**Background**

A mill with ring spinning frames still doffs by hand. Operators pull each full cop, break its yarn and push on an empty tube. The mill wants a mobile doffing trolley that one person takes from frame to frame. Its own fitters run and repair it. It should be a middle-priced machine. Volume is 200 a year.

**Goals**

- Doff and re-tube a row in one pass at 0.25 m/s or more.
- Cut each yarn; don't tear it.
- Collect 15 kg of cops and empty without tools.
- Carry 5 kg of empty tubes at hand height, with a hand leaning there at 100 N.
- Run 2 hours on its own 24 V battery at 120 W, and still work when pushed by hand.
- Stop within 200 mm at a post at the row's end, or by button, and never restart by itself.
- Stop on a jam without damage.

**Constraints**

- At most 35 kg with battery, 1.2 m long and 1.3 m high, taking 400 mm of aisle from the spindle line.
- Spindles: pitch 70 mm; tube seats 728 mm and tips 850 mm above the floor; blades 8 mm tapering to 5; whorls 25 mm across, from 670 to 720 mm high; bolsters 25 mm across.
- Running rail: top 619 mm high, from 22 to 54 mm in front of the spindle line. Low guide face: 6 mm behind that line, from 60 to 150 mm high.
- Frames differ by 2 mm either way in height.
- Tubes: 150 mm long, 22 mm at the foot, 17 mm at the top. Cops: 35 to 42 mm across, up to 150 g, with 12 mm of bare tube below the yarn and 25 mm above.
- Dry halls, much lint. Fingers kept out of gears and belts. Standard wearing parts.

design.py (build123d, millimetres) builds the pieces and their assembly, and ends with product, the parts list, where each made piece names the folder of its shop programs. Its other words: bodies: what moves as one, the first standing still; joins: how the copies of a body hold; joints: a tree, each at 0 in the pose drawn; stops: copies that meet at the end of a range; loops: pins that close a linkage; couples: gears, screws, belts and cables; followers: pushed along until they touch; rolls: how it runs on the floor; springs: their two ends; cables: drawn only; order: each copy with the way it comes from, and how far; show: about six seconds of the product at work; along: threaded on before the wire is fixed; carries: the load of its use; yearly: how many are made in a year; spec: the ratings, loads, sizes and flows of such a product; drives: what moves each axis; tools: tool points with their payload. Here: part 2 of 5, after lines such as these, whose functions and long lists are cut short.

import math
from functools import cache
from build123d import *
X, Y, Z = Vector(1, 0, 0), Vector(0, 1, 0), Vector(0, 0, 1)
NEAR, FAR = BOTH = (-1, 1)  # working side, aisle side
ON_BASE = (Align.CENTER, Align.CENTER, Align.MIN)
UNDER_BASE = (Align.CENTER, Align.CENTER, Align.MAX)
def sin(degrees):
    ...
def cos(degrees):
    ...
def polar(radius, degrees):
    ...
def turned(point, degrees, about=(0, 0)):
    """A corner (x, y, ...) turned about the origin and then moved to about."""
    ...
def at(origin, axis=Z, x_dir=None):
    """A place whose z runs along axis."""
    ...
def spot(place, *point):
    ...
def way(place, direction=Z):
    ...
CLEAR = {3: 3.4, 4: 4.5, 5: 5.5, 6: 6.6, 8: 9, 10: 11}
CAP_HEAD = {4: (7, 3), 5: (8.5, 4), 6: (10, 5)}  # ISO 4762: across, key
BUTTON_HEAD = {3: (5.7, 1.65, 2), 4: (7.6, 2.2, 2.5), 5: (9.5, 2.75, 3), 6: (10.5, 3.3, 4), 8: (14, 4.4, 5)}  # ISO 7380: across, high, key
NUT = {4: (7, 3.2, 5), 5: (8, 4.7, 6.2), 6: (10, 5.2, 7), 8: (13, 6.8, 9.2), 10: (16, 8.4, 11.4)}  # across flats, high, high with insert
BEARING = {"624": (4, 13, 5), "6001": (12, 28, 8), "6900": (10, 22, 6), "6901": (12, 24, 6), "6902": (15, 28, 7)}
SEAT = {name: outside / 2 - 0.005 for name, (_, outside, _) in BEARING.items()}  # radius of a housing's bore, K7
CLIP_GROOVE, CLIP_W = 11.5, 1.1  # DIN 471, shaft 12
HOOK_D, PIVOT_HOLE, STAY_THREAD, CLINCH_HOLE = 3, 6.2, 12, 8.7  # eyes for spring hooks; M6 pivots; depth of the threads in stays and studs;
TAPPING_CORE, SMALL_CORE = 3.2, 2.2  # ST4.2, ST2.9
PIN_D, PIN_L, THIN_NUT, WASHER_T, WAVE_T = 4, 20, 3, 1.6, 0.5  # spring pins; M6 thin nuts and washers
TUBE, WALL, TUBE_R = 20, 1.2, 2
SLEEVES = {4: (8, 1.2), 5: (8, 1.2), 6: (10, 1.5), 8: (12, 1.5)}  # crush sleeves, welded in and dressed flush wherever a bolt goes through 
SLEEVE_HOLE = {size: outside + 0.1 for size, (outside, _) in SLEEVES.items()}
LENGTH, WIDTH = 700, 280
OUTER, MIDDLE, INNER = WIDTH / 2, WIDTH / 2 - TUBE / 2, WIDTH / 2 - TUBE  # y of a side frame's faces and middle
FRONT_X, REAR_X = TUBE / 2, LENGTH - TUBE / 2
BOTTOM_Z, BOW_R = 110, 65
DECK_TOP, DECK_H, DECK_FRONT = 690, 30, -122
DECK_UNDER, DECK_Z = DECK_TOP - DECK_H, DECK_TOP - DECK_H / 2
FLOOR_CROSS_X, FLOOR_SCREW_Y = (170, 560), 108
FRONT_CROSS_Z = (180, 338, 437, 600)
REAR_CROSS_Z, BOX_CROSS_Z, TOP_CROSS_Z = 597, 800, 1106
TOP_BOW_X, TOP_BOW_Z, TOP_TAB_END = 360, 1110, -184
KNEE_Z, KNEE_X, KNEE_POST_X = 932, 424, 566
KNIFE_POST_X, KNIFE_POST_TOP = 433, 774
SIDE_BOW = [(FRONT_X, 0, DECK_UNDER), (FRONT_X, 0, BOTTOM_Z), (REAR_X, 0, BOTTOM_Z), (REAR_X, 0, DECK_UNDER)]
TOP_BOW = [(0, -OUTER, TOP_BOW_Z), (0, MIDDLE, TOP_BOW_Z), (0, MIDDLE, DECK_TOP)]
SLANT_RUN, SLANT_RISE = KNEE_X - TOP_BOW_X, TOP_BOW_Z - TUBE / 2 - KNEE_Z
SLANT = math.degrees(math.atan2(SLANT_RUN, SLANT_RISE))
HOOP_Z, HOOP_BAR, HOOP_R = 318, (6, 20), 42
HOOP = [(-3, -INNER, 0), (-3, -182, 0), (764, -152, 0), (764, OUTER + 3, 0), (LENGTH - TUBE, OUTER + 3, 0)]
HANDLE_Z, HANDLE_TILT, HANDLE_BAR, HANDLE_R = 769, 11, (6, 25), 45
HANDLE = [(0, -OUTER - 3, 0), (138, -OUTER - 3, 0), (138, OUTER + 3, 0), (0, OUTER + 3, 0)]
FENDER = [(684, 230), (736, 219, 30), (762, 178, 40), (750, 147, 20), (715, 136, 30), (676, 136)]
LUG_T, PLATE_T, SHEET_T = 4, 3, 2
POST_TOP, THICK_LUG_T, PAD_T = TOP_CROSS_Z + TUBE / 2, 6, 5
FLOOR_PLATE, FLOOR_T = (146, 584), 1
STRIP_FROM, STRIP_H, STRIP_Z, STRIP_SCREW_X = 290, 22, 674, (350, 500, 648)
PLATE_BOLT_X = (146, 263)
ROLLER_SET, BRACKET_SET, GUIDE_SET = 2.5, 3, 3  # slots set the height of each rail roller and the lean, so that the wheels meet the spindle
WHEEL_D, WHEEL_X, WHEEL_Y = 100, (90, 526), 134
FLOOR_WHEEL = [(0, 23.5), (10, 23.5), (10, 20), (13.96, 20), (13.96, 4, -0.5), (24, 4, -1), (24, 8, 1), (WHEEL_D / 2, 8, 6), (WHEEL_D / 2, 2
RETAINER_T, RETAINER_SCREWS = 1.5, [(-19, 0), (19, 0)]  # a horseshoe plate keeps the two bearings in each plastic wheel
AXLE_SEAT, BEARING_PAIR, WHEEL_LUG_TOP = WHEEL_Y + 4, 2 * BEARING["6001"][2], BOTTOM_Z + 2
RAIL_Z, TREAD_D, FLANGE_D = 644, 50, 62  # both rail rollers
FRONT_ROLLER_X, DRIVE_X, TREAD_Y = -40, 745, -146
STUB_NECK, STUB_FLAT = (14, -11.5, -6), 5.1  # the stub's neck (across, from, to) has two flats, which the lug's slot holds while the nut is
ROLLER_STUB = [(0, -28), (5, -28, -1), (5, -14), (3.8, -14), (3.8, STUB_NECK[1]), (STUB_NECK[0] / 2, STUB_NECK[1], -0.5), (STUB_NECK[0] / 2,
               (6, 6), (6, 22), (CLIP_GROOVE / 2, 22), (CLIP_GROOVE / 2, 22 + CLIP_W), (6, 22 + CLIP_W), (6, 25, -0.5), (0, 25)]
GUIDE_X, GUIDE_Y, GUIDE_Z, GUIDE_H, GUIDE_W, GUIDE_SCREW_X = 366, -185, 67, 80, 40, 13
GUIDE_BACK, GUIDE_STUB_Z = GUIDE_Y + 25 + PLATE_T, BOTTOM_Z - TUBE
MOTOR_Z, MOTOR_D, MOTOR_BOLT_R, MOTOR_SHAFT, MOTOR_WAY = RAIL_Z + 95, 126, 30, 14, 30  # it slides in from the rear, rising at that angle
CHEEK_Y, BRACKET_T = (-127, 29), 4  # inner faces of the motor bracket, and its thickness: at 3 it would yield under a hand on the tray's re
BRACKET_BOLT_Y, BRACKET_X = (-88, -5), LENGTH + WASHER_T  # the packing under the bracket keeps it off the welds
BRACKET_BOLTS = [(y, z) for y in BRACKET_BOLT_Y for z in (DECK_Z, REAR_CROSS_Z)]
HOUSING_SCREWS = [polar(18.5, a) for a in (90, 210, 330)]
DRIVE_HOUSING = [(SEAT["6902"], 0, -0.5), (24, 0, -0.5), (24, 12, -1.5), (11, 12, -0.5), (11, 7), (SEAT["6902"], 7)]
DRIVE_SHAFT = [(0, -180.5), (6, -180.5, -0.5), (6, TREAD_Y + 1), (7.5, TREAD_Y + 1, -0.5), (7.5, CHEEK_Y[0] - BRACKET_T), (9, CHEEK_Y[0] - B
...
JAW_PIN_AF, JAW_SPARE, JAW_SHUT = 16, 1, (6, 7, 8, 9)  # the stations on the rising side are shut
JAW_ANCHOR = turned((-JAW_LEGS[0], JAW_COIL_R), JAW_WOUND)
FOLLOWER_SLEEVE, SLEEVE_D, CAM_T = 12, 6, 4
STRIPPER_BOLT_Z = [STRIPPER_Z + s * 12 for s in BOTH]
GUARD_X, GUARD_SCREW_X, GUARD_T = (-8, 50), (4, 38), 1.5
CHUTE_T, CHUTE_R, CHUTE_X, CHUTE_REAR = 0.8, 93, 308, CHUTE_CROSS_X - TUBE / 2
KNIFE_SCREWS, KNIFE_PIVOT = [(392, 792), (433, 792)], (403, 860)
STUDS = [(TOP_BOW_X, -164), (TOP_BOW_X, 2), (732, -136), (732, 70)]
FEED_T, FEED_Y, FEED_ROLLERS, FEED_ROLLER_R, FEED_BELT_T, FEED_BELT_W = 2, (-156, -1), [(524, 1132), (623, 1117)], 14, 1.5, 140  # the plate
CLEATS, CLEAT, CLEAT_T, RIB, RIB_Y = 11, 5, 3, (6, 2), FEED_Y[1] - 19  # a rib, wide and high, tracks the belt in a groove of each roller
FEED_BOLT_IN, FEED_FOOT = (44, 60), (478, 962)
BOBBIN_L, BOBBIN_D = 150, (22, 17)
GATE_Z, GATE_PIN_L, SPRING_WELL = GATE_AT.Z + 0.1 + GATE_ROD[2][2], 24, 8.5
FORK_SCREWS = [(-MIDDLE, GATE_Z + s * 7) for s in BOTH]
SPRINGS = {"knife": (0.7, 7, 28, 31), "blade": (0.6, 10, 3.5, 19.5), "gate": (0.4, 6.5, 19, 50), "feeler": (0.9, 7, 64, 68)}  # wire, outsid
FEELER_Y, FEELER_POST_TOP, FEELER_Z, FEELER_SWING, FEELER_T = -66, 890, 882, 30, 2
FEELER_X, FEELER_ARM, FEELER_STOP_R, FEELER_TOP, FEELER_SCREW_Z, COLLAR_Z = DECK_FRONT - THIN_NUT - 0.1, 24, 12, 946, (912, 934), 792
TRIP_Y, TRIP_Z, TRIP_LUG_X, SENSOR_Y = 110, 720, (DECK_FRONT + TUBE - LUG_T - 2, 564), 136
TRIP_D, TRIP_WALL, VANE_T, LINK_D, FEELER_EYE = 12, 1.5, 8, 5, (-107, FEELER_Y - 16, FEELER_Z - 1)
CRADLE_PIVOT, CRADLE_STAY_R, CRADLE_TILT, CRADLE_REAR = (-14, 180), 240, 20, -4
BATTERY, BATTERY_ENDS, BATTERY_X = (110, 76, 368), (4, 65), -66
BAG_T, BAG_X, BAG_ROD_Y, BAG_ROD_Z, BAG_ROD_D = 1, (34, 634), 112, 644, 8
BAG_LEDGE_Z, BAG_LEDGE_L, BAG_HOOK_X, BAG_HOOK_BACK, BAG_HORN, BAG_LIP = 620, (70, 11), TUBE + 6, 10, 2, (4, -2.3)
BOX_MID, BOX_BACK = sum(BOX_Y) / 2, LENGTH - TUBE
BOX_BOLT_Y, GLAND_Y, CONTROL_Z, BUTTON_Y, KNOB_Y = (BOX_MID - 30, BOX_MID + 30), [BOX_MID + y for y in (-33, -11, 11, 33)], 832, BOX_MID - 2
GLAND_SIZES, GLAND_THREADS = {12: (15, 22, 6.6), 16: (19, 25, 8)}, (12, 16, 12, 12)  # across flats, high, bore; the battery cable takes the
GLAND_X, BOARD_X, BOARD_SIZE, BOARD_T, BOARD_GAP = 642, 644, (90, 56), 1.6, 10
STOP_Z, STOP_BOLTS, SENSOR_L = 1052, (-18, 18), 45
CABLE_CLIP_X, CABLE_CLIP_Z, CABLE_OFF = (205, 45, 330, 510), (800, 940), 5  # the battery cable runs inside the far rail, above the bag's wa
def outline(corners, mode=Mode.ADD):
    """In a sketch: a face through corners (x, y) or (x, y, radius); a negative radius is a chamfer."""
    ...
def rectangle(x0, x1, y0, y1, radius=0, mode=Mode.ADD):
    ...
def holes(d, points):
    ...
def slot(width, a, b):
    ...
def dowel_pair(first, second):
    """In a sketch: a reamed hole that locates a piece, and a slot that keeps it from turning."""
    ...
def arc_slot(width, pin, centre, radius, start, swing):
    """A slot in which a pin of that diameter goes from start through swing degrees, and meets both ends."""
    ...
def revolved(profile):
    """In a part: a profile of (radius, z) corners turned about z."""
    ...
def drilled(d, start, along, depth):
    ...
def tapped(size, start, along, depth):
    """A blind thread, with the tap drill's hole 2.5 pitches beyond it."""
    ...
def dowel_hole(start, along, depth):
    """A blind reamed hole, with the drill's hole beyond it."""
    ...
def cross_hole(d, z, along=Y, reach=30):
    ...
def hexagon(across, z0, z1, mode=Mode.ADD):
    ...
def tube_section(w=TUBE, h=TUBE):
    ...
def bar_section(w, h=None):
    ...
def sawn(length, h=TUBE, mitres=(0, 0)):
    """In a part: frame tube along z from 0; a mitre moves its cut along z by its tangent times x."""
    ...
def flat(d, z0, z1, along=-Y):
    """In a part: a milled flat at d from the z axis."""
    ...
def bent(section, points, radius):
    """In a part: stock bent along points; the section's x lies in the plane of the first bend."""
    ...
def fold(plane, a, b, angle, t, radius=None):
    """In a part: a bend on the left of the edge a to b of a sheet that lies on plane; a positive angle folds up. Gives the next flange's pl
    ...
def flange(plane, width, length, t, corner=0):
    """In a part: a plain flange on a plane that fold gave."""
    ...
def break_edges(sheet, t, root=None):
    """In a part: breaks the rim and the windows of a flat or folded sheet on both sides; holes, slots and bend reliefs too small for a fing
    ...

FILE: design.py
def strip_legs(points, radius, t):
    """For a strip that follows points with its outer face: the flat length of each leg, and the angle of each bend."""
    legs = [Vector(*b) - Vector(*a) for a, b in zip(points, points[1:])]
    angles = [a.get_angle(b) for a, b in zip(legs, legs[1:])]
    back = [0, *((radius + t) * sin(a / 2) / cos(a / 2) for a in angles), 0]
    return [leg.length - back[k] - back[k + 1] for k, leg in enumerate(legs)], angles


def gear_blank(name):
    """The turned profile of a gear: the teeth lie about z = 0, the hub above them."""
    _, _, bore, hub, hub_length, nose = GEARS[name]
    tip, top = GEAR_R[name] + MODULE, GEAR_W / 2 + hub_length
    end = [(hub / 2, top, -0.5), (6.75, top), (6.75, top + nose), (bore / 2, top + nose)] if nose else [(hub / 2, top, -0.5), (bore / 2, top, -0.5)]
    return [(bore / 2, -GEAR_W / 2, -0.5), (tip, -GEAR_W / 2), (tip, GEAR_W / 2), (hub / 2, GEAR_W / 2), *end]


def mesh(name, place, mate, mate_place, near=0):
    """The turn of a gear about its z, nearest to near, at which its teeth lie between those of its mate."""
    line = (mate_place.position - place.position).normalized()
    normals, phases = [], []
    for gear, where, outward in ((name, place, line), (mate, mate_place, -line)):
        teeth, helix = GEARS[gear][:2]
        normals.append(way(where).cross(outward) * cos(helix) - way(where) * sin(helix))
        phases.append(math.degrees(math.atan2(outward.dot(way(where, Y)), outward.dot(way(where, X)))) * teeth / 360)
    step = 360 / GEARS[name][0]
    angle = (phases[0] - 0.5 - math.copysign(1, normals[0].dot(normals[1])) * phases[1]) * step
    return angle + step * round((near - angle) / step)


def belt_outline(wheels, thicker=0):
    """Clockwise round wheels (x, y, radius); one with a negative radius presses on the belt's back."""
    runs = []
    for (*a, ra), (*b, rb) in zip(wheels, wheels[1:] + wheels[:1]):
        outward = math.degrees(math.atan2(b[1] - a[1], b[0] - a[0]) + math.acos((ra - rb) / math.dist(a, b)))
        runs.append(Edge.make_line(turned((ra + thicker, 0), outward, a), turned((rb + thicker, 0), outward, b)))
    return Wire([edge for run, following in zip(runs, runs[1:] + runs[:1]) for edge in (run, Edge.make_tangent_arc(run @ 1, run % 1, following @ 0))])


def wheel_pair(r1, r2, span):
    return [(0, 0, r1), (span, 0, r2)]


# ================================================================ Bought parts


@cache
def make_cap_screw(size, length):
    across, key = CAP_HEAD[size]
    with BuildPart() as screw:
        revolved([(0, -length), (size / 2, -length, -0.4), (size / 2, 0), (across / 2, 0), (across / 2, size, -0.4), (0, size)])
        hexagon(key, size / 2, size, Mode.SUBTRACT)
    return screw.part


@cache
def make_button_screw(size, length):
    across, high, key = BUTTON_HEAD[size]
    with BuildPart() as screw:
        revolved([(0, -length), (size / 2, -length, -0.4), (size / 2, 0), (across / 2, 0), (across / 2, high / 5), (across / 3.2, high, across / 5), (0, high)])
        hexagon(key, high / 3, high, Mode.SUBTRACT)
    return screw.part


@cache
def make_hexagon_bolt(size, length):
    with BuildPart() as bolt:
        revolved([(0, -length), (size / 2, -length, -0.5), (size / 2, 0), (0, 0)])
        hexagon(NUT[size][0], 0, {6: 4, 8: 5.3}[size])
    return bolt.part


@cache
def make_tapping_screw(d, length):
    with BuildPart() as screw:
        revolved([(0, -length), (d / 2, d / 2 - length), (d / 2, 0), (0.95 * d, 0), (0.95 * d, 0.83 * d, 0.4 * d), (0, 0.83 * d)])
    return screw.part


@cache
def make_set_screw(size, length):
    with BuildPart() as screw:
        Cylinder(size / 2, length, align=UNDER_BASE)
        hexagon(size / 2, -length / 2, 0, Mode.SUBTRACT)
    return screw.part


def make_shoulder_screw(d, length, size, thread):
    with BuildPart() as screw:
        revolved([(0, -thread), (size / 2, -thread, -0.5), (size / 2, 0), (d / 2 - 0.01, 0), (d / 2 - 0.01, length), (0.8 * d, length), (0.8 * d, length + 0.7 * d, -0.5), (0, length + 0.7 * d)])
        hexagon(d / 2, length + 0.3 * d, length + d, Mode.SUBTRACT)
    return screw.part


@cache
def make_nut(size, insert=False, high=None):
    across, plain, locking = NUT[size]
    with BuildPart() as nut:
        revolved([(size / 2, 0), (0.6 * across, 0, -0.1 * across), (0.6 * across, high or plain, -0.1 * across), (size / 2, high or plain)])
        hexagon(across, 0, plain, Mode.INTERSECT)
        if insert:
            revolved([(size / 2, plain), (0.47 * across, plain), (0.47 * across, locking, 1), (size / 2, locking)])
    return nut.part


@cache
def make_ring(bore, outside, length):
    """Washers and spacer sleeves; also a coil spring at its fitted length, without its hooks"""
    with BuildPart() as ring:
        revolved([(bore / 2, 0), (outside / 2, 0), (outside / 2, length), (bore / 2, length)])
    return ring.part


@cache
def make_spring_pin(d, length):
    with BuildPart() as pin:
        revolved([(0.3 * d, -length / 2), (d / 2, -length / 2, -0.3), (d / 2, length / 2, -0.3), (0.3 * d, length / 2)])
    return pin.part


def make_spring(name, length):
    wire, outside = SPRINGS[name][:2]
    return make_ring(outside - 2 * wire, outside, length)


def make_inner_ring(name):
    bore, outside, width = BEARING[name]
    return make_ring(bore, bore + 0.32 * (outside - bore), width)


def make_outer_ring(name):
    bore, outside, width = BEARING[name]
    return make_ring(bore + 0.32 * (outside - bore) + 0.6, outside, width)


@cache
def make_circlip():
    with BuildPart() as clip:
        with BuildSketch():
            Circle(7.6)
            Circle(CLIP_GROOVE / 2, mode=Mode.SUBTRACT)
            rectangle(0, 9, -1, 1, mode=Mode.SUBTRACT)
        extrude(amount=1)
    return clip.part


def make_push_on_washer():
    with BuildPart() as washer:
        revolved([(5.75, 0), (5.75, 0.3), (4, 0.3), (LINK_D / 2 - 0.02, 1.3), (LINK_D / 2 - 0.02, 1), (4, 0)])
    return washer.part


@cache
def make_key(width, length):
    with BuildPart() as key:
        with BuildSketch():
            SlotOverall(length, width)
        extrude(amount=width)
    return key.part


def pulley_radius(teeth):
    return teeth * BELT_PITCH / (2 * math.pi) - BELT_LAND


def keyed_bore(length, bore=MOTOR_SHAFT):
    """In a part: the bore and DIN 6885 keyway for a shaft of 12 or 14."""
    width, depth = {12: (4, 1.8), 14: (5, 2.3)}[bore]
    drilled(bore, Z * -length, Z, 2 * length)
    Box(bore / 2 + depth, width, 2 * length, align=(Align.MIN, Align.CENTER, Align.CENTER), mode=Mode.SUBTRACT)


def toothed_rim(teeth, flanged=True):
    """In a part: an HTD 5M pulley, without its bore."""
    radius = pulley_radius(teeth)
    with BuildSketch() as section:
        Circle(radius)
        with PolarLocations(radius - 0.6, teeth, start_angle=180 / teeth):
            Circle(1.55, mode=Mode.SUBTRACT)
    extrude(section.sketch, PULLEY_W / 2 - 1.5, both=True)
    if flanged:
        with Locations(*[(0, 0, s * (PULLEY_W / 2 - 0.75)) for s in BOTH]):
            Cylinder(radius + 2.5, 1.5)


def make_timing_pulley(teeth):
    with BuildPart() as pulley:
        toothed_rim(teeth)
        keyed_bore(PULLEY_W)
        drilled(4, (0, 0, 0), -X, pulley_radius(teeth) + 1)
    return pulley.part


def make_belt_idler():
    with BuildPart() as idler:
        toothed_rim(MOTOR_TEETH, flanged=False)
        Hole(7.05)
    return idler.part


def make_limiter_pulley():
    """The pulley with its torque limiter: hub, flange, two linings, cup springs and ring nut as one body"""
    (start, end), rim = LIMITER_ENDS, LIMITER_D / 2
    with BuildPart() as pulley:
        toothed_rim(CROSS_TEETH)
        for s in BOTH:
            drilled(2 * pulley_radius(CROSS_TEETH) - 12, s * Z * LIMITER_WEB / 2, s * Z, PULLEY_W)
        revolved([(0, start), (13, start, -0.5), (13, -9), (rim, -9, -0.5), (rim, 8), (18, 9), (18, end, -1), (0, end)])
        keyed_bore(-start, 2 * CROSS_KEY[3])
        drilled(4, Z * LIMITER_SCREW, -X, rim)
    return pulley.part


def make_round_pulley(radius, bore):
    with BuildPart() as pulley:
        revolved([(0, -10), (13, -10), (13, -4), (radius + 1, -4), (radius + 1, 4), (0, 4)])
        Torus(radius, ROUND_BELT_D / 2, mode=Mode.SUBTRACT)
        keyed_bore(12) if bore == MOTOR_SHAFT else Hole(bore / 2)
        drilled(4, (0, 0, -7), -X, 14)
    return pulley.part


def make_flat_belt(wheels, width, t):
    with BuildPart() as belt:
        extrude(Face(belt_outline(wheels, t), [belt_outline(wheels)]), width / 2, both=True)
    return belt.part


def make_feed_belt(span):
    rollers, grooves = (wheel_pair(r, r, span) for r in (FEED_ROLLER_R, FEED_ROLLER_R - RIB[1]))
    back = belt_outline(rollers, FEED_BELT_T)
    with BuildPart() as belt:
        add(make_flat_belt(rollers, FEED_BELT_W, FEED_BELT_T))
        add(Pos(0, 0, RIB_Y - sum(FEED_Y) / 2) * make_flat_belt(grooves, RIB[0], RIB[1] + FEED_BELT_T / 2))
        with Locations(*[at(back @ (k / CLEATS), Z, back % (k / CLEATS)) * Pos(0, (CLEAT - FEED_BELT_T / 2) / 2) for k in range(CLEATS)]):
            Box(CLEAT_T, CLEAT + FEED_BELT_T / 2, FEED_BELT_W)
    return belt.part


def make_round_belt(span):
    path = belt_outline(wheel_pair(*FEED_PULLEY_R, span))
    with BuildPart() as belt:
        sweep(Plane(path @ 0, z_dir=path % 0) * bar_section(ROUND_BELT_D - 0.04), path)
    return belt.part


def make_jaw_bush():
    """The flange seats on z = 0."""
    (bore, outside, length), (rim, t) = JAW_BUSH, JAW_BUSH_FLANGE
    with BuildPart() as bush:
        revolved([(bore / 2 + 0.01, t - length), (outside / 2, t - length, -0.4), (outside / 2, 0), (rim / 2, 0), (rim / 2, t), (bore / 2 + 0.01, t)])
    return bush.part


def make_motor_case():
    with BuildPart() as case:
        revolved([(0, -96), (MOTOR_D / 2 - 2, -96), (MOTOR_D / 2 - 2, -34, 8), (40, -34), (40, 0, -1), (15, 0), (15, PLATE_T), (7.05, PLATE_T), (7.05, -20), (0, -20)])
        for a in range(45, 360, 90):
            drilled(6, (*polar(MOTOR_BOLT_R, a), 0), -Z, 14)
    return case.part


def make_motor_cover():
    with BuildPart() as cover:
        revolved([(MOTOR_D / 2 - 11, -104, 1), (MOTOR_D / 2, -104, 4), (MOTOR_D / 2, -96), (MOTOR_D / 2 - 11, -96)])
        with BuildSketch(Plane.XY.offset(-96)):
            Circle(22)
            Circle(15, mode=Mode.SUBTRACT)
            Circle(8)
            with PolarLocations(0, 4, start_angle=20):
                Rectangle(MOTOR_D - 16, 4)
            with PolarLocations(MOTOR_D / 2, 3, start_angle=35 - MOTOR_WAY):
                Circle(5)
        extrude(amount=-5)
    return cover.part


def make_motor_output():
    with BuildPart() as output:
        revolved([(0, -19.9), (MOTOR_SHAFT / 2, -19.9), (MOTOR_SHAFT / 2, 64, -0.5), (0, 64)])
        with Locations((MOTOR_SHAFT / 2 - 0.5, 0, 34)):
            Box(5, 4.96, 56)
    return output.part


def make_battery_case():
    with BuildPart() as case:
        with BuildSketch(Plane.XY.offset(BATTERY_ENDS[0])):
            RectangleRounded(BATTERY[0], BATTERY[1], 12)
            with Locations(*[(x, s * BATTERY[1] / 2) for x in (-28, -8, 20) for s in BOTH]):
                Rectangle(5, 4, mode=Mode.SUBTRACT)
            RectangleRounded(BATTERY[0] - 8, BATTERY[1] - 8, 8, mode=Mode.SUBTRACT)
        extrude(amount=BATTERY[2] - sum(BATTERY_ENDS))
        with BuildSketch(Plane.XZ):
            with Locations((30, 26)):
                SlotOverall(36, 5, rotation=90)
        extrude(amount=BATTERY[1], mode=Mode.SUBTRACT)
    return case.part


def make_battery_pack():
    """The cells, with the plastic foot and head that stand out of the ribbed case."""
    with BuildPart() as pack:
        with BuildSketch(Plane.XY, Plane.XY.offset(BATTERY[2] - BATTERY_ENDS[1])) as ends:
            RectangleRounded(BATTERY[0], BATTERY[1], 12)
        for face, high in zip(ends.sketch.faces().sort_by(Axis.Z), BATTERY_ENDS):
            extrude(face, high)
        with BuildSketch() as cells:
            RectangleRounded(BATTERY[0] - 8, BATTERY[1] - 8, 8)
        extrude(cells.sketch, BATTERY[2])
        fillet(pack.edges().group_by(Axis.Z)[-1], 8)
        with Locations((0, 0, BATTERY[2])):
            Box(70, 40, 24, mode=Mode.SUBTRACT)  # hand hollow
        with Locations((0, 0, BATTERY[2] - 2)):
            Box(74, 12, 4)  # carrying handle
        drilled(14, (25, -BATTERY[1] / 2, BATTERY[2] - 35), Y, 3)  # key switch
    return pack.part


def make_stop_station():
    with BuildPart() as station:
        with BuildSketch():
            RectangleRounded(62, 62, 6)
        extrude(amount=55)
        Cylinder(14.5, 66, align=ON_BASE)
        drilled(18.2, Z * 66, -Z, 10)
        for x in STOP_BOLTS:
            drilled(4, (x, 0, 0), Z, 8)
    return station.part


def make_stop_head():
    with BuildPart() as head:
        revolved([(0, 60), (9, 60), (9, 78), (16, 80), (16, 94, 8), (0, 94)])
    return head.part


def make_start_button():
    with BuildPart() as button:
        revolved([(0, -20), (8, -20), (8, 0), (9, 0), (9, 2, -0.8), (6, 2), (6, 1.5), (0, 1.5)])
    return button.part


def make_panel_nut(d, across, high):
    with BuildPart() as nut:
        hexagon(across, 0, high)
        Hole(d / 2)
    return nut.part


def make_gland(size):
    across, high, bore = GLAND_SIZES[size]
    with BuildPart() as gland:
        revolved([(0, -8), (size / 2, -8), (size / 2, 0), (0.4 * across, 0), (0.4 * across, 5.5), (0.557 * across, 5.5), (0.557 * across, high, 4), (0, high)])
        hexagon(across, 0, 3.5)
        drilled(bore, Z * -8, Z, high + 8)
    return gland.part


def make_potentiometer():
    with BuildPart() as pot:
        revolved([(0, -8.5), (8.25, -8.5), (8.25, 0), (3.5, 0), (3.5, 7), (3.03, 7), (3.03, 0), (0, 0)])
    return pot.part


def make_speed_knob():
    with BuildPart() as knob:
        revolved([(3, 8), (10, 8), (9, 23, 1.5), (0, 23), (0, 20), (3, 20)])
    return knob.part


def make_tube_plug():
    with BuildPart() as plug:
        with BuildSketch() as head:
            RectangleRounded(TUBE, TUBE, TUBE_R)
        extrude(head.sketch, 2)
        with BuildSketch() as shank:
            RectangleRounded(TUBE - 2 * WALL + 0.04, TUBE - 2 * WALL + 0.04, TUBE_R - WALL)
        extrude(shank.sketch, -4.5)
    return plug.part


def make_insert():
    with BuildPart() as insert:
        revolved([(4, 0), (INSERT_D / 2, 0), (INSERT_D / 2, -INSERT_L), (4, -INSERT_L)])
    return insert.part


def make_clinch_nut():
    with BuildPart() as nut:
        revolved([(3, -0.9), (CLINCH_HOLE / 2, -0.9), (CLINCH_HOLE / 2, 0), (5.5, 0), (5.5, 4), (3, 4)])
    return nut.part


def make_cable_clip():
    """The cable runs along x, and snaps in from the side."""
    with BuildPart() as clip:
        Box(18, 18, 1.2, align=ON_BASE)
        Box(8, 10, 2 * CABLE_OFF, align=ON_BASE)
        drilled(7.4, (-9, 0, CABLE_OFF), X, 18)
        with Locations((0, 5, CABLE_OFF)):
            Box(8, 10, 4, mode=Mode.SUBTRACT)
    return clip.part


def make_standoff():
    with BuildPart() as standoff:
        hexagon(5.5, 0, BOARD_GAP)
        Hole(1.5)
    return standoff.part


def make_rod(d, length):
    with BuildPart() as rod:
        Cylinder(d / 2, length, align=ON_BASE)
    return rod.part


def make_bobbin():
    with BuildPart() as bobbin:
        revolved([(BOBBIN_D[0] / 2 - 2, 0), (BOBBIN_D[0] / 2, 0), (BOBBIN_D[1] / 2, BOBBIN_L), (BOBBIN_D[1] / 2 - 2, BOBBIN_L)])
    return bobbin.part


# ================================================================ Frame


def make_side_bow():
    with BuildPart() as bow:
        bent(tube_section(), SIDE_BOW, BOW_R)
    return bow.part


def make_top_bow():
    with BuildPart() as bow:
        bent(tube_section(), TOP_BOW, BOW_R)
        drilled(SLEEVE_HOLE[8], (0, STUDS[1][1], TOP_BOW_Z - TUBE), Z, 2 * TUBE)
        for z in STRIPPER_BOLT_Z:
            drilled(SLEEVE_HOLE[5], (-TUBE, MIDDLE, z), X, 2 * TUBE)
    return bow.part


def make_deck_rail(side):
    start = DECK_FRONT + TUBE / 2
    with BuildPart() as rail:
        sawn(REAR_X - start, DECK_H, (-45 * side, 45 * side))
        for x in PLATE_BOLT_X:
            cross_hole(SLEEVE_HOLE[6], x - start, X)
        if side < 0:
            for x in STRIP_SCREW_X:
                drilled(SLEEVE_HOLE[4], (-TUBE, STRIP_Z - DECK_Z, x - start), X, 2 * TUBE)
            for x in GUARD_SCREW_X:
                drilled(TAPPING_CORE, (-3, 0, x - start), Y, DECK_H)
    return rail.part


def make_deck_end(bolts=()):
    with BuildPart() as end:
        sawn(2 * MIDDLE, DECK_H, (45, -45))
        for y in bolts:
            cross_hole(SLEEVE_HOLE[6], y + MIDDLE, X)
        if bolts:
            cross_hole(SLEEVE_HOLE[5], IDLER_BOLT_Y + MIDDLE, X)
            drilled(TAPPING_CORE, (0, 0, HOOD_PLATE_SCREWS[1][0] + MIDDLE), -X, TUBE)
    return end.part


def make_cross_member(size=0, bolts=(), along=X):
    with BuildPart() as member:
        sawn(2 * INNER)
        for y in bolts:
            cross_hole(SLEEVE_HOLE[size], y + INNER, along)
    return member.part


def make_rear_cross_member():
    with BuildPart() as member:
        add(make_cross_member(6, BRACKET_BOLT_Y))
        for y in (HOOD_SCREW_Y, HOOD_PLATE_SCREWS[0][0]):
            drilled(TAPPING_CORE, (0, 0, y + INNER), -X, TUBE)
    return member.part


def make_box_cross_member():
    with BuildPart() as member:
        add(make_cross_member(5, (*BOX_BOLT_Y, IDLER_BOLT_Y)))
        drilled(TAPPING_CORE, (0, 0, HOOD_SCREW_Y + INNER), -X, TUBE)
    return member.part


def make_post(bottom, top, size=0, bolts=()):
    with BuildPart() as post:
        sawn(top - bottom)
        for z in bolts:
            cross_hole(SLEEVE_HOLE[size], z - bottom, X)
    return post.part


def make_sleeve(size):
    outside, wall = SLEEVES[size]
    return make_ring(outside - 2 * wall, outside, TUBE)


def make_knee_post():
    with BuildPart() as post:
        sawn(KNEE_Z - DECK_TOP, mitres=(0, 45))
        drilled(SPRING_WELL, (0, 0, GATE_Z - DECK_TOP), -Y, TUBE)  # the gate spring stands on the far wall
        for _, z in FORK_SCREWS:
            drilled(SMALL_CORE, (0, 0, z - DECK_TOP), X, TUBE)
    return post.part


def make_post_cap():
    with BuildPart() as cap:
        with BuildSketch():
            RectangleRounded(TUBE, TUBE, TUBE_R)
        extrude(amount=SHEET_T)
    return cap.part


def make_knee_rail():
    with BuildPart() as rail:
        sawn(KNEE_POST_X - KNEE_X, mitres=((90 - SLANT) / 2, 45))
    return rail.part


def make_slanted_post():
    with BuildPart() as post:
        sawn(math.hypot(SLANT_RUN, SLANT_RISE), mitres=((90 - SLANT) / 2, -SLANT))
    return post.part


def make_feeler_post():
    with BuildPart() as post:
        sawn(FEELER_POST_TOP - DECK_TOP)
        cross_hole(PIVOT_HOLE, FEELER_Z - DECK_TOP, X)
        cross_hole(PIN_D, FEELER_Z - FEELER_STOP_R - DECK_TOP, X)
    return post.part


def make_hoop():
    with BuildPart() as hoop:
        bent(bar_section(*HOOP_BAR), HOOP, HOOP_R)
    return hoop.part


def make_push_handle():
    with BuildPart() as handle:
        bent(bar_section(*HANDLE_BAR), HANDLE, HANDLE_R)
    return handle.part


def make_fender():
    with BuildPart() as fender:
        with BuildSketch():
            outline(FENDER)
        extrude(amount=LUG_T)
    return fender.part


def make_corner_brace():
    with BuildPart() as brace:
        with BuildSketch():
            outline([(40, 0), (64, 0), (0, 64), (0, 40)])
        extrude(amount=LUG_T)
    return brace.part


def make_wheel_lug():
    """It laps the inner face of the side bow."""
    top = WHEEL_LUG_TOP - WHEEL_D / 2
    with BuildPart() as lug:
        with BuildSketch():
            outline([(-15, -15, 14), (15, -15, 14), (20, top, 3), (-20, top, 3)])
            holes(15.2, [(0, 0)])
        extrude(amount=THICK_LUG_T)
    return lug.part


def make_roller_lug():
    with BuildPart() as lug:
        with BuildSketch():
            outline([(-22, DECK_UNDER - RAIL_Z), (-22, -18, 5), (-FRONT_ROLLER_X, -18), (-FRONT_ROLLER_X, DECK_UNDER - RAIL_Z)])
            RectangleRounded(2 * STUB_FLAT + 0.3, STUB_NECK[0] + 2 * ROLLER_SET + 0.4, 3, mode=Mode.SUBTRACT)
        extrude(amount=THICK_LUG_T)
    return lug.part


def make_ledge():
    with BuildPart() as ledge:
        with BuildSketch():
            outline([(BOX_BACK, -15), (765, -15, 8), (765, 15, 8), (BOX_BACK, 15)])
            holes(CLEAR[8], [(STUDS[2][0], 0)])
        extrude(amount=LUG_T)
    return ledge.part


def make_top_tab():
    with BuildPart() as tab:
        with BuildSketch():
            outline([(-TUBE / 2, -OUTER - SHEET_T), (-TUBE / 2, TOP_TAB_END, 5), (TUBE / 2, TOP_TAB_END, 5), (TUBE / 2, -OUTER - SHEET_T)])
            holes(CLEAR[8], [(0, STUDS[0][1])])
        extrude(amount=LUG_T)
    return tab.part


def make_knife_lug():
    with BuildPart() as lug:
        with BuildSketch():
            rectangle(KNIFE_SCREWS[0][0] - 12, KNIFE_POST_X + TUBE / 2 + 2, KNIFE_POST_TOP, KNIFE_SCREWS[0][1] + 12, 2)
            holes(6, KNIFE_SCREWS)
        extrude(amount=THICK_LUG_T)
    return lug.part


def make_feed_lug():
    x, z = FEED_FOOT
    with BuildPart() as lug:
        with BuildSketch():
            outline([(x - 11, KNEE_Z + TUBE / 2), (x + 11, KNEE_Z + TUBE / 2), (x + 11, z + 10, 8), (x - 11, z + 10, 8)])
            holes(5, [FEED_FOOT])
        extrude(amount=THICK_LUG_T)
    return lug.part


def make_front_trip_lug():
    with BuildPart() as lug:
        with BuildSketch():
            outline([(TRIP_Y - 11, DECK_TOP), (TRIP_Y + 11, DECK_TOP), (TRIP_Y + 11, TRIP_Z + 11, 10), (TRIP_Y - 11, TRIP_Z + 11, 10)])
            holes(TRIP_D + 0.4, [(TRIP_Y, TRIP_Z)])
        extrude(amount=LUG_T)
    return lug.part


def make_rear_trip_lug():
    with BuildPart() as lug:
        with BuildSketch():
            outline([(INNER, DECK_TOP), (OUTER, DECK_TOP), (SENSOR_Y + 12, TRIP_Z - 10, 10), (SENSOR_Y + 12, TRIP_Z + 12, 10), (TRIP_Y - 11, TRIP_Z + 12, 10), (TRIP_Y - 11, TRIP_Z - 8, 10)])
            holes(TRIP_D + 0.4, [(TRIP_Y, TRIP_Z), (SENSOR_Y, TRIP_Z)])
        extrude(amount=LUG_T)
    return lug.part


def make_feeler_collar():
    with BuildPart() as collar:
        with BuildSketch():
            rectangle(-13.5, 13.5, -21, 13.5, 3)
            RectangleRounded(TUBE + 0.06, TUBE + 0.06, TUBE_R, mode=Mode.SUBTRACT)
            holes(HOOK_D, [(FEELER_EYE[0] - DECK_FRONT - TUBE / 2, FEELER_EYE[1] - FEELER_Y)])
        extrude(amount=SHEET_T)
    return collar.part


def make_quadrant():
    top = FRONT_CROSS_Z[2] + TUBE / 2
    with BuildPart() as quadrant:
        with BuildSketch():
            outline([(0, top), (-116, top, 3), (-116, top - 54, 3), (0, top - 54)])
            arc_slot(6.6, 6, CRADLE_PIVOT, CRADLE_STAY_R, 90, CRADLE_TILT)
        extrude(amount=PLATE_T)
    return quadrant.part


def make_pivot_lug():
    x, z = CRADLE_PIVOT
    with BuildPart() as lug:
        with BuildSketch():
            outline([(0, z + 18), (x - 12, z + 18, 4), (x - 12, z - 16, 4), (0, z - 16)])
            holes(6.3, [CRADLE_PIVOT])
        extrude(amount=PLATE_T)
    return lug.part


def make_near_bag_ledge():
    """From the side bow's upright along x, and from its outer face inward as far as the hook's lip."""
    (length, short), inward = BAG_LEDGE_L, OUTER - BAG_ROD_Y + BAG_LIP[0]
    with BuildPart() as ledge:
        with BuildSketch():
            outline([(0, 0), (length, 0, 12), (length, TUBE - 1, 4), (short, TUBE - 1, 3), (short, inward, 1), (0, inward)])
        extrude(amount=PLATE_T)
    return ledge.part

def make_far_bag_ledge():
    """It reaches round from the upright's inner face, so that the rod can sink between the hook's lip and the aisle."""
    short, lip, back = BAG_LEDGE_L[1], OUTER - BAG_ROD_Y - BAG_LIP[0], OUTER - BAG_ROD_Y + BAG_HOOK_BACK + 2
    with BuildPart() as ledge:
        with BuildSketch():
            outline([(TUBE_R - TUBE, TUBE), (-TUBE_R, TUBE), (-TUBE_R, lip, 1), (short, lip, 1), (short, back, 3), (TUBE_R - TUBE, back, 12)])
        extrude(amount=PLATE_T)
    return ledge.part


def make_bag_hook():
    """A horn on the working side, and a low lip toward the aisle."""
    foot, gap = BAG_LEDGE_Z + PLATE_T - BAG_ROD_Z, BAG_ROD_D + 0.6
    with BuildPart() as hook:
        with BuildSketch():
            outline([(-BAG_HOOK_BACK, foot), (BAG_LIP[0], foot), BAG_LIP, (0, BAG_LIP[1]), (0, BAG_HORN), (-BAG_HOOK_BACK, BAG_HORN, 2)])
            slot(gap, (0, 0.3), (0, gap))
        extrude(amount=PLATE_T)
    return hook.part


def make_floor_plate(brushed=True):
    with BuildPart() as plate:
        with BuildSketch():
            rectangle(*FLOOR_PLATE, -OUTER, OUTER, 2)
            holes(CLEAR[4], [(x, s * FLOOR_SCREW_Y) for x in FLOOR_CROSS_X for s in BOTH])
        extrude(amount=FLOOR_T)
        if brushed:
            break_edges(plate.part, FLOOR_T)
    return plate.part


def make_rubbing_strip():
    with BuildPart() as strip:
        with BuildSketch():
            rectangle(STRIP_FROM, LENGTH, STRIP_Z - STRIP_H / 2, STRIP_Z + STRIP_H / 2, 1)
            holes(CLEAR[4], [(x, STRIP_Z) for x in STRIP_SCREW_X])
        extrude(amount=PLATE_T)
    return strip.part


def make_star_guard():
    x0, x1 = GUARD_X
    with BuildPart() as guard:
        with BuildSketch():
            outline([(x0, -OUTER, 2), (x1, -OUTER, 2), (x1, -INNER - 3), (x0, -INNER - 3)])
            holes(CLEAR[4], [(x, -MIDDLE - 3) for x in GUARD_SCREW_X])
        extrude(amount=GUARD_T)
        flange(fold(Plane.XY, (x0, -INNER - 3), (x1, -INNER - 3), 90, GUARD_T), x1 - x0, 16, GUARD_T, 4)
    return guard.part


# ================================================================ Wheels, rollers and travel drive


def make_turned(profile):
    """A piece that is finished on the lathe alone."""
    with BuildPart() as piece:
        revolved(profile)
    return piece.part


def make_roller_stub():
    with BuildPart() as stub:
        revolved(ROLLER_STUB)
        for s in BOTH:
            flat(STUB_FLAT, *STUB_NECK[1:], s * X)
    return stub.part


def make_floor_wheel():
    with BuildPart() as wheel:
        revolved(FLOOR_WHEEL)
        for x, y in RETAINER_SCREWS:
            drilled(SMALL_CORE, (x, y, AXLE_SEAT - WHEEL_Y), Z, 10)
    return wheel.part


def make_bearing_retainer():
    with BuildPart() as retainer:
        with BuildSketch():
            Circle(23)
            Circle(12, mode=Mode.SUBTRACT)
            rectangle(-8.5, 8.5, 0, 24, mode=Mode.SUBTRACT)
            holes(CLEAR[3], RETAINER_SCREWS)
        extrude(amount=RETAINER_T)
    return retainer.part


def make_guide_pad():
    with BuildPart() as pad:
        with BuildSketch():
            RectangleRounded(GUIDE_W, TUBE, 2)
            holes(5, [(s * GUIDE_SCREW_X, 0) for s in BOTH])
        extrude(amount=PAD_T)
    return pad.part


def make_guide_bracket():
    low, high, reach = GUIDE_Z + PLATE_T, GUIDE_Z + GUIDE_H - PLATE_T, GUIDE_BACK - GUIDE_Y - 2 * PLATE_T
    with BuildPart() as bracket:
        with BuildSketch():
            rectangle(-GUIDE_W / 2, GUIDE_W / 2, low, high)
            holes(CLEAR[5], [(s * GUIDE_SCREW_X, GUIDE_STUB_Z) for s in BOTH])
        extrude(amount=PLATE_T)
        for s, z in zip(BOTH, (low, high)):
            with BuildSketch(fold(Plane.XY, (-s * GUIDE_W / 2, z), (s * GUIDE_W / 2, z), 90, PLATE_T)):
                outline([(0, 0), (GUIDE_W, 0), (GUIDE_W, reach + 19, 19), (0, reach + 19, 19)])
                slot(8.4, (GUIDE_W / 2, reach - GUIDE_SET), (GUIDE_W / 2, reach + GUIDE_SET))
            extrude(amount=PLATE_T)
    return bracket.part


def make_motor_bracket():
    """Drawn in y and z. In each cheek's own plane, x runs along its bend and y toward the rear."""
    low, high, reach = REAR_CROSS_Z - 10, DECK_Z + 11, DRIVE_X - BRACKET_X - 2 * BRACKET_T
    near, far = CHEEK_Y[0] + BRACKET_T, CHEEK_Y[1] - BRACKET_T
    with BuildPart() as bracket:
        with BuildSketch():
            rectangle(near, far, low, high)
            for y, z in BRACKET_BOLTS:
                slot(CLEAR[6], (y, z - BRACKET_SET), (y, z + BRACKET_SET))
            rectangle(near + 45, far - 45, low + 22, high - 22, 10, Mode.SUBTRACT)
        extrude(amount=BRACKET_T)
        with BuildSketch(fold(Plane.XY, (near, low), (near, high), 90, BRACKET_T)):
            outline([(0, 0), (high - low, 0), (high - low, reach + 6, 10), (RAIL_Z - low + 14, reach + 28, 14), (RAIL_Z - low - 22, reach + 28, 20), (0, 14)])
            holes(22, [(RAIL_Z - low, reach)])
            holes(CLEAR[4], [(RAIL_Z - low + z, reach + x) for x, z in HOUSING_SCREWS])
        extrude(amount=BRACKET_T)
        with BuildSketch(fold(Plane.XY, (far, high), (far, low), 90, BRACKET_T)):
            outline([(0, 0), (high - low, 0), (high - low, 14), (high - RAIL_Z + 22, reach + 30, 20), (high - MOTOR_Z - 39, reach + 42, 18), (high - MOTOR_Z - 39, 1, 18), (0, 1)])
            holes(22, [(high - RAIL_Z, reach)])
            holes(CLEAR[4], [(high - RAIL_Z - z, reach + x) for x, z in HOUSING_SCREWS])
            holes(30.2, [(high - MOTOR_Z, reach)])
            holes(CLEAR[6], [turned((MOTOR_BOLT_R, 0), a - MOTOR_WAY, (high - MOTOR_Z, reach)) for a in range(45, 360, 90)])
            slot(16, (high - MOTOR_Z, reach), turned((60, 0), 90 - MOTOR_WAY, (high - MOTOR_Z, reach)))
        extrude(amount=BRACKET_T)
    return bracket.part


def make_idler_bracket():
    """Drawn in x and z on its outer face, with two tabs to the frame."""
    (fixed, (x, z)), (wide, long), front = BELT_IDLERS, IDLER_TAB, LENGTH + 2 * LUG_T
    low, high, across = IDLER_BOLT_Z[0] - wide / 2, IDLER_BOLT_Z[1] + wide / 2, IDLER_BRACKET_Y - 2 * LUG_T - IDLER_BOLT_Y
    with BuildPart() as bracket:
        with BuildSketch():
            outline([(front, low), (front + 12, low, 10), (x + 15, z - 12, 10), (x + 15, z + 12, 10), (front + 20, high, 10), (front, high)])
            holes(34, [(DRIVE_X, z)])
            holes(CLEAR[8], [fixed])
            slot(CLEAR[8], (x - BELT_IDLER_SET, z), (x + BELT_IDLER_SET, z))
        extrude(amount=LUG_T)
        for middle in IDLER_BOLT_Z:
            with BuildSketch(fold(Plane.XY, (front, middle - wide / 2), (front, middle + wide / 2), 90, LUG_T)):
                outline([(0, 0), (wide, 0), (wide, long, 3), (0, long, 3)])
                holes(CLEAR[5], [(wide / 2, across)])
            extrude(amount=LUG_T)
    return bracket.part


def make_pulley_hood(brushed=True):
    """Drawn in x and z on its outer face, with the rear wall, the roof, and a flange to the frame."""
    (y0, y1), (z0, z1), bend = HOOD_Y, HOOD_Z, 2 * HOOD_T
    front, rear, high = LENGTH + bend, HOOD_REAR - bend, z1 - bend - 2 - z0
    with BuildPart() as hood:
        with BuildSketch():
            rectangle(front, rear, z0, z1 - bend)
        extrude(amount=HOOD_T)
        flange(fold(Plane.XY, (rear, z0 + high), (rear, z0), 90, HOOD_T), high, y1 - y0 - bend, HOOD_T, 4)
        flange(fold(Plane.XY, (front + HOOD_T, z1 - bend), (rear - 2, z1 - bend), 90, HOOD_T), rear - 2 - front - HOOD_T, y1 - bend - ROUND_BELT_Y - 7, HOOD_T, 4)
        with BuildSketch(fold(Plane.XY, (front, z0), (front, z0 + high), -90, HOOD_T)):
            outline([(0, 0), (high, 0), (high, 14, 4), (0, 14, 4)])
            holes(CLEAR[4], [(z - z0, HOOD_SCREW_Y - y1 - HOOD_T) for z in HOOD_SCREW_Z])
        extrude(amount=HOOD_T)
        if brushed:
            break_edges(hood.part, HOOD_T)
    return hood.part


def make_hood_plate(brushed=True):
    """The hood's front wall and floor."""
    (y0, y1), low, (y, z) = HOOD_PLATE_Y, HOOD_Z[0] + 2 * HOOD_T, HOOD_NOTCH
    with BuildPart() as plate:
        with BuildSketch():
            outline([(y0, low), (y1, low), (y1, z, 2), (y, z, 4), (y, HOOD_PLATE_TOP, 2), (y0, HOOD_PLATE_TOP, 2)])
            holes(CLEAR[4], HOOD_PLATE_SCREWS)
        extrude(amount=HOOD_T)
        flange(fold(Plane.XY, (y1, low), (y0, low), 90, HOOD_T), y1 - y0, HOOD_FLOOR, HOOD_T, 4)
        if brushed:
            break_edges(plate.part, HOOD_T)
    return plate.part


def make_nip_guard():
    (x0, x1), ((rise, ramp), (fall, tongue)) = NIP_FOOT, NIP_LEGS
    y0, y1 = (LONG_BELT_Y + s * NIP_W / 2 for s in BOTH)
    with BuildPart() as guard:
        with BuildSketch():
            outline([(x0, y0, 4), (x1, y0), (x1, y1), (x0, y1, 4)])
            holes(CLEAR[4], NIP_SCREWS)
        extrude(amount=GUARD_T)
        slope = fold(Plane.XY, (x1, y1), (x1, y0), rise, GUARD_T)
        flange(slope, NIP_W, ramp, GUARD_T)
        flange(fold(slope, (0, ramp), (NIP_W, ramp), fall, GUARD_T), NIP_W, tongue, GUARD_T, 8)
    return guard.part


def make_drive_housing():
    with BuildPart() as housing:
        revolved(DRIVE_HOUSING)
        for x, y in HOUSING_SCREWS:
            drilled(4, (x, y, 0), Z, 12)
    return housing.part


def key_seat(width, length, z, radius):
    """The floor of a shaft's keyway."""
    return Plane((radius - KEYWAY_DEPTH[width], 0, z), x_dir=Z, z_dir=X)


def keyway(width, length, z, radius):
    """In a part: a closed keyway on the +x side of a shaft."""
    with BuildSketch(key_seat(width, length, z, radius)) as section:
        SlotOverall(length, width - KEYWAY_TIGHT)
    extrude(section.sketch, width, mode=Mode.SUBTRACT)


def make_drive_shaft():
    with BuildPart() as shaft:
        revolved(DRIVE_SHAFT)
        tapped(6, Z * DRIVE_SHAFT[0][1], Z, HUB_THREAD)
        for key in DRIVE_KEYS:
            keyway(*key)
    return shaft.part


def make_drive_hub():
    with BuildPart() as hub:
        revolved(DRIVE_HUB)
        Box(HUB_KEYWAY, DRIVE_KEYS[0][0], 100, align=(Align.MIN, Align.CENTER, Align.CENTER), mode=Mode.SUBTRACT)
    return hub.part


# ================================================================ Gear train


def make_deck_plate():
    """The star wheel's tab is bent down at the front; the slots let the built shafts slide in with their gears. Packings set it between the rails."""
    edge, near, rear, slant = INNER - WASHER_T - 2 * PLATE_T, PLATE_BOLT_X[0] - 16, PLATE_BOLT_X[1] + 2, sin(STAR_TILT / 2) / cos(STAR_TILT / 2)
    seat = spot(STAR, 0, 0, -STAR_TAB_DEPTH)
    to_bend = (PLATE_TOP - seat.Z) / sin(STAR_TILT)
    leg = to_bend - 2 * PLATE_T * slant

    def root(across):
        return turned((to_bend * cos(STAR_TILT) + 2 * PLATE_T * slant, across), STAR_HEADING, (seat.X, seat.Y))

    with BuildPart() as plate:
        with BuildSketch():
            outline([(near, -edge), (rear, -edge), (rear, edge), (70, edge), (70, 40, 10), root(STAR_TAB_W / 2 + 4), root(-STAR_TAB_W / 2 - 4), (near, -96, 4)])
            holes(2 * CHUTE_R + 4, [(CHUTE_X, CHUTE_R - INNER)])
            slot(15, (COLUMN_X, COLUMN_Y), (CHUTE_X, COLUMN_Y))
            rectangle(CROSS_X - 32, LENGTH, LONG_BELT_Y - 14, LONG_BELT_Y + 18, 6, Mode.SUBTRACT)
            holes(CLEAR[5], [(COLUMN_X + x, COLUMN_Y + y) for x, y in COLUMN_FOOT_SCREWS])
            holes(CLEAR[4], PAN_STAYS)
            holes(4, NIP_SCREWS)
            dowel_pair(*((COLUMN_X + x, COLUMN_Y + y) for x, y in COLUMN_FOOT_DOWELS))
            holes(DOWEL_SLIP, [(CROSS_X, y - s * BLOCK_T / 2) for s, y in zip(BOTH, BLOCK_Y)])
            holes(CLEAR[5], [(CROSS_X + k * BLOCK_SCREW, y - s * BLOCK_T / 2) for s, y in zip(BOTH, BLOCK_Y) for k in BOTH])
        extrude(amount=PLATE_T)
        with BuildSketch(fold(Plane.XY, root(-STAR_TAB_W / 2), root(STAR_TAB_W / 2), -STAR_TILT, PLATE_T)):
            outline([(0, 0), (STAR_TAB_W, 0), (STAR_TAB_W, leg + 30, 12), (0, leg + 30, 12)])
            slot(18, (STAR_TAB_W / 2, leg), (STAR_TAB_W / 2 + 60 * STAR_IN.dot(way(STAR, Y)), leg - 60 * STAR_IN.dot(way(STAR, X))))
            holes(CLEAR[5], [(STAR_TAB_W / 2 + y, leg - x) for x, y in STAR_FOOT_SCREWS])
            dowel_pair(*((STAR_TAB_W / 2 + y, leg - x) for x, y in STAR_FOOT_DOWELS))
        extrude(amount=PLATE_T)
        drop = DECK_TOP - PLATE_T - DECK_Z
        with BuildSketch(fold(Plane.XY, (rear, -edge), (near, -edge), -90, PLATE_T)):
            outline([(0, 0), (rear - near, 0), (rear - near, drop + 11, 3), (-9, drop + 11, 3), (-9, 3, 3), (0, 3)])
            holes(CLINCH_HOLE, [(rear - x, drop) for x in PLATE_BOLT_X])
        extrude(amount=PLATE_T)
        with BuildSketch(fold(Plane.XY, (70, edge), (rear, edge), -90, PLATE_T)):
            outline([(0, 0), (rear - 70, 0), (rear - 70, 3), (rear - 61, 3, 3), (rear - 61, drop + 11, 3), (0, drop + 11, 3)])
            holes(CLINCH_HOLE, [(x - 70, drop) for x in PLATE_BOLT_X])
        extrude(amount=PLATE_T)
    return plate.part


def make_bearing_block():
    """The bearing's pocket opens at the top face, z = 0."""
    high = DECK_TOP - CROSS_Z
    with BuildPart() as block:
        with BuildSketch():
            rectangle(-BLOCK_W / 2, BLOCK_W / 2, -BLOCK_UNDER, high)
        extrude(amount=-BLOCK_T)
        drilled(2 * SEAT["6901"], (0, 0, 0), -Z, BEARING["6901"][2])
        drilled(BLOCK_BORE, (0, 0, 0), -Z, BLOCK_T)
        for s in BOTH:
            tapped(5, (s * BLOCK_SCREW, high, -BLOCK_T / 2), -Y, 11)
        dowel_hole((0, high, -BLOCK_T / 2), -Y, BLOCK_DOWEL_DEPTH)
    return block.part


def make_pinned(profile, pins):
    """A shaft or collar with cross holes for its spring pins, all in one plane."""
    with BuildPart() as piece:
        revolved(profile)
        for z in pins:
            cross_hole(PIN_D, z)
    return piece.part


def make_cross_shaft():
    with BuildPart() as shaft:
        add(make_pinned(CROSS_SHAFT, CROSS_PINS))
        keyway(*CROSS_KEY)
    return shaft.part


def make_gear(name):
    teeth, helix = GEARS[name][:2]
    pitch = GEAR_R[name]
    pressure = math.atan(math.tan(math.radians(PRESSURE_ANGLE)) / cos(helix))
    twist = math.degrees(GEAR_W * sin(helix) / cos(helix) / pitch)
    root, base = pitch - 1.25 * MODULE, pitch * math.cos(pressure)
    undercut = base > root + 0.5
    radii = (root, base if undercut else root, pitch, pitch + MODULE)

    def flank(side, middle):
        """Root, foot, pitch point and tip of one involute."""
        rolled = [math.acos(min(1, base / r)) for r in radii]
        half = [(math.pi / 2 - BACKLASH / MODULE) / teeth + math.tan(pressure) - pressure - math.tan(a) + a for a in rolled]
        return [polar(r, middle + side * math.degrees(h)) for r, h in zip(radii, half)]

    middles = [360 * k / teeth - twist / 2 for k in range(teeth + 1)]
    with BuildPart() as gear:
        with BuildSketch(Plane.XY.offset(-GEAR_W / 2), mode=Mode.PRIVATE) as section:
            with BuildLine():
                for middle, following in zip(middles, middles[1:]):
                    for side in BOTH:
                        ThreePointArc(*flank(side, middle)[1:])
                        if undercut:
                            Line(*flank(side, middle)[:2])
                    Line(flank(-1, middle)[3], flank(1, middle)[3])
                    Line(flank(1, middle)[0], flank(-1, following)[0])
            make_face()
        add(Solid.extrude_linear_with_rotation(section.sketch.face(), (0, 0, 0), (0, 0, GEAR_W), twist))
        blank = gear_blank(name)
        revolved([(0, GEAR_W / 2), *blank[3:], (0, blank[-1][1])])
        drilled(GEARS[name][2], Z * -GEAR_W, Z, 60)
        cross_hole(PIN_D, GEAR_PIN[name])
    return gear.part


def make_column():
    """Drawn in the head's frame; the brace's flat is turned a little against the head's."""
    brace = Rot(0, 0, STAR_HEADING - GRIPPER_HEADING)
    with BuildPart() as column:
        revolved(COLUMN)
        for x, y in FOOT_SCREWS:
            drilled(CLEAR[5], (x, y, 0), Z, 7)
        for x, y in FOOT_DOWELS:
            drilled(DOWEL_BORE, (x, y, 0), Z, 7)
        flat(COLUMN_FLAT, COLUMN_FLAT_FROM, COLUMN_H)
        for drop in HEAD_SCREW_DROP:
            drilled(5, (0, 0, HEAD_Z - PLATE_TOP - drop), -Y, COLUMN_FLAT)
        for drop in NECK_DOWEL_DROP:
            drilled(DOWEL_BORE, (0, 0, HEAD_Z - PLATE_TOP - drop), -Y, COLUMN_FLAT)
        drilled(4, (0, 0, HEAD_Z - PLATE_TOP - PINION_CAP_SCREW), Y, 20)
        flat(-BRACE_GAP, *COLUMN_BOSS, way(brace, -Y))
        for x, z in BRACE_COLUMN_SCREWS:
            tapped(5, spot(brace, x, BRACE_GAP, z), way(brace, Y), 9)
        dowel_hole(spot(brace, BRACE_COLUMN_DOWEL[0], BRACE_GAP, BRACE_COLUMN_DOWEL[1]), way(brace, Y), DOWEL_L - BRACE_T + 0.5)
    return column.part


def make_star_housing():
    with BuildPart() as housing:
        revolved(STAR_HOUSING)
        for x, y in STAR_FOOT_SCREWS:
            drilled(CLEAR[5], (x, y, 0), Z, 7)
        for x, y in STAR_FOOT_DOWELS:
            drilled(DOWEL_BORE, (x, y, 0), Z, 7)
        flat(BRACE_FLAT, *STAR_FLAT)
        drilled(DOWEL_BORE, (0, 0, STAR_TAB_DEPTH - BRACE_STAR_DOWEL), -Y, BRACE_FLAT)
        for depth in BRACE_STAR_DEPTH:
            drilled(5, (0, 0, STAR_TAB_DEPTH - depth), -Y, BRACE_FLAT)
    return housing.part


def make_head_housing():
    with BuildPart() as housing:
        revolved(HEAD_HOUSING)
        flat(HEAD_FLAT, -HEAD_BOTTOM, -HEAD_TOP, Y)
        for x, depth in HEAD_SCREWS:
            tapped(5, (x, HEAD_FLAT, -depth), -Y, 11.2)
        for x, depth in HEAD_DOWELS:
            dowel_hole((x, HEAD_FLAT, -depth), -Y, DOWEL_L - HEAD_PLATE_T + 0.5)
        tapped(4, (0, -HEAD_HOUSING[1][0], -GEAR_CAP_SCREW), Y, 7.7)
        for x, y in CAM_SCREWS:
            tapped(4, (x, y, -HEAD_TOP), -Z, 7.5)
    return housing.part


def make_brace():
    star = [turned((x, -depth), STAR_TILT) for x, depth in ((12, 49), (-12, 49), (-12, 85), (12, 85))]
    low, high = (BRACE_FOOT + z for z in (COLUMN_BOSS[0] + 1, COLUMN_BOSS[1] - 1))
    with BuildPart() as brace:
        with BuildSketch():
            outline([*((*p, 3) for p in star), (BRACE_COLUMN - 18, low, 20), (BRACE_COLUMN + 18, low, 3), (BRACE_COLUMN + 18, high, 3), (BRACE_COLUMN - 18, high, 20)])
            holes(CLEAR[5], BRACE_SCREWS)
            holes(DOWEL_SLIP, BRACE_DOWELS)
        extrude(amount=BRACE_T)
    return brace.part


def make_head_plate():
    with BuildPart() as plate:
        with BuildSketch():
            outline(HEAD_PLATE)
            holes(CLEAR[5], HEAD_PLATE_SCREWS)
            dowel_pair(*HEAD_PLATE_DOWELS[:2])
            dowel_pair(*HEAD_PLATE_DOWELS[2:])
        extrude(amount=HEAD_PLATE_T)
    return plate.part


def make_disc_hub():
    with BuildPart() as hub:
        revolved(DISC_HUB)
        cross_hole(PIN_D, -HUB_PIN_DEPTH)
        drilled(DOWEL_BORE, (DOWEL_R, 0, 0), -Z, HUB_FLANGE)
    return hub.part


def make_gear_cap(name):
    """A shell that slides over the gear from -y, and is screwed on by its collar at z = 0."""
    seat, inside, outside, collar, length, reach = GEAR_CAPS[name]
    with BuildPart() as cap:
        for radius, y, z0, z1, mode in ((outside, reach, 0, length, Mode.ADD), (seat, reach + 1, 0, collar, Mode.SUBTRACT), (inside, reach + 1, collar, length - CAP_END, Mode.SUBTRACT)):
            with BuildSketch(Plane.XY.offset(z0)):
                with BuildLine():
                    Polyline((-radius, 0), (-radius, y), (radius, y), (radius, 0))
                    ThreePointArc((radius, 0), (0, -radius), (-radius, 0))
                make_face()
            extrude(amount=z1 - z0, mode=mode)
        drilled(CLEAR[4], Z * CAP_SCREW, -Y, outside + 1)
    return cap.part


def make_gear_pan():
    bend = 2 * PAN_T
    x0, x1, y0, y1 = PAN_X[0] + bend, PAN_X[1] - bend, PAN_Y[0] + bend, PAN_Y[1] - bend
    walls = (((x0, y0 + 1), (x0, y1 - 1)), ((x0 + 1, y1), (x1 - 1, y1)), ((x1, PAN_GATE_Y), (x1, y0 + 1)), ((x1 - 1, y0), (x0 + 1, y0)))
    with BuildPart() as pan:
        with BuildSketch():
            rectangle(x0, x1, y0, y1)
            holes(CLEAR[4], PAN_STAYS)
        extrude(amount=PAN_T)
        for a, b in walls:
            flange(fold(Plane.XY, a, b, 90, PAN_T), math.dist(a, b), PAN_Z[1] - PAN_Z[0] - bend, PAN_T, 3)
    return pan.part


# ================================================================ Star wheel, gripper wheel and jaws


def make_star_disc():
    with BuildPart() as disc:
        with BuildSketch():
            outline([turned(p, 360 * k / STAR_TEETH) for k in range(STAR_TEETH) for p in STAR_TOOTH])
            holes(12.2, [(0, 0)])
            holes(4.2, [(DOWEL_R, 0)])
        extrude(amount=DISC_T)
    return disc.part


def make_gripper_disc(brushed=True):
    pivots = [360 * k / STATIONS - JAW_BEHIND for k in range(STATIONS)]
    follower = math.degrees(math.atan2(JAW_FOLLOWER[1], JAW_FOLLOWER[0]))
    with BuildPart() as disc:
        with BuildSketch():
            outline([turned(p, 360 * k / STATIONS) for k in range(STATIONS) for p in GRIPPER_STATION])
            holes(12.2, [(0, 0)])
            holes(4.2, [(DOWEL_R, 0), *(polar(JAW_PIVOT_R, a) for a in pivots)])
            holes(HOOK_D, [turned(p, a, polar(JAW_PIVOT_R, a)) for a in pivots for p in (JAW_ANCHOR, JAW_HOLD)])
            for a in pivots:
                arc_slot(SLEEVE_D + 1, SLEEVE_D, polar(JAW_PIVOT_R, a), math.hypot(*JAW_FOLLOWER), a + follower - JAW_SPARE, JAW_SWING + 2 * JAW_SPARE)
        extrude(amount=DISC_T)
        if brushed:
            break_edges(disc.part, DISC_T)
    return disc.part


def make_hand_nut():
    with BuildPart() as nut:
        revolved(HAND_NUT)
        with PolarLocations(SCALLOP_R, HAND_NUT_LOBES):
            Cylinder(SCALLOP_D / 2, HAND_NUT_H, align=ON_BASE, mode=Mode.SUBTRACT)
    return nut.part


def make_jaw():
    """Its raised notch pinches the bare top of the tube against the side of the disc's pocket. The pinch is a pivot: the cop leans by 10 to 16 degrees, and its foot follows the blade to the tip."""
    (neck, y0, y1), (tip, y2, y3) = JAW_NECK, JAW_TIP
    slope = (JAW_RISE - 3 * JAW_T * (1 - cos(JAW_JOGGLE))) / sin(JAW_JOGGLE)
    start = neck + 3 * JAW_T * sin(JAW_JOGGLE) + slope * cos(JAW_JOGGLE)
    with BuildPart() as jaw:
        with BuildSketch():
            outline([(-9, -10, 8), (10, -10, 8), (neck - 2, y0), (neck, y0), (neck, y1), (6, y1, 10), (-15, 30, 6), (-27, 19, 6)])
            holes(JAW_SPIGOT + 0.1, [(0, 0)])
            holes(4.2, [JAW_FOLLOWER])
            holes(HOOK_D, [JAW_HOLD])
        extrude(amount=JAW_T)
        ramp = fold(Plane.XY, (neck, y1), (neck, y0), JAW_JOGGLE, JAW_T)
        flange(ramp, y1 - y0, slope, JAW_T)
        lip = fold(ramp, (0, slope), (y1 - y0, slope), -JAW_JOGGLE, JAW_T)
        with BuildSketch(lip):
            outline([(y1 - y, x - start, *r) for x, y, *r in ((start, y1), (start, y0), (tip, y2), (tip, y3), *JAW_NOTCH, (start + 2, y1))])
            holes(4.2, [(y1 - JAW_POST[1], JAW_POST[0] - start)])
        extrude(amount=JAW_T)
        flange(fold(lip, (y1 - y3, tip - start), (y1 - y2, tip - start), 50, JAW_T), y3 - y2, 8, JAW_T, 3)
    return jaw.part
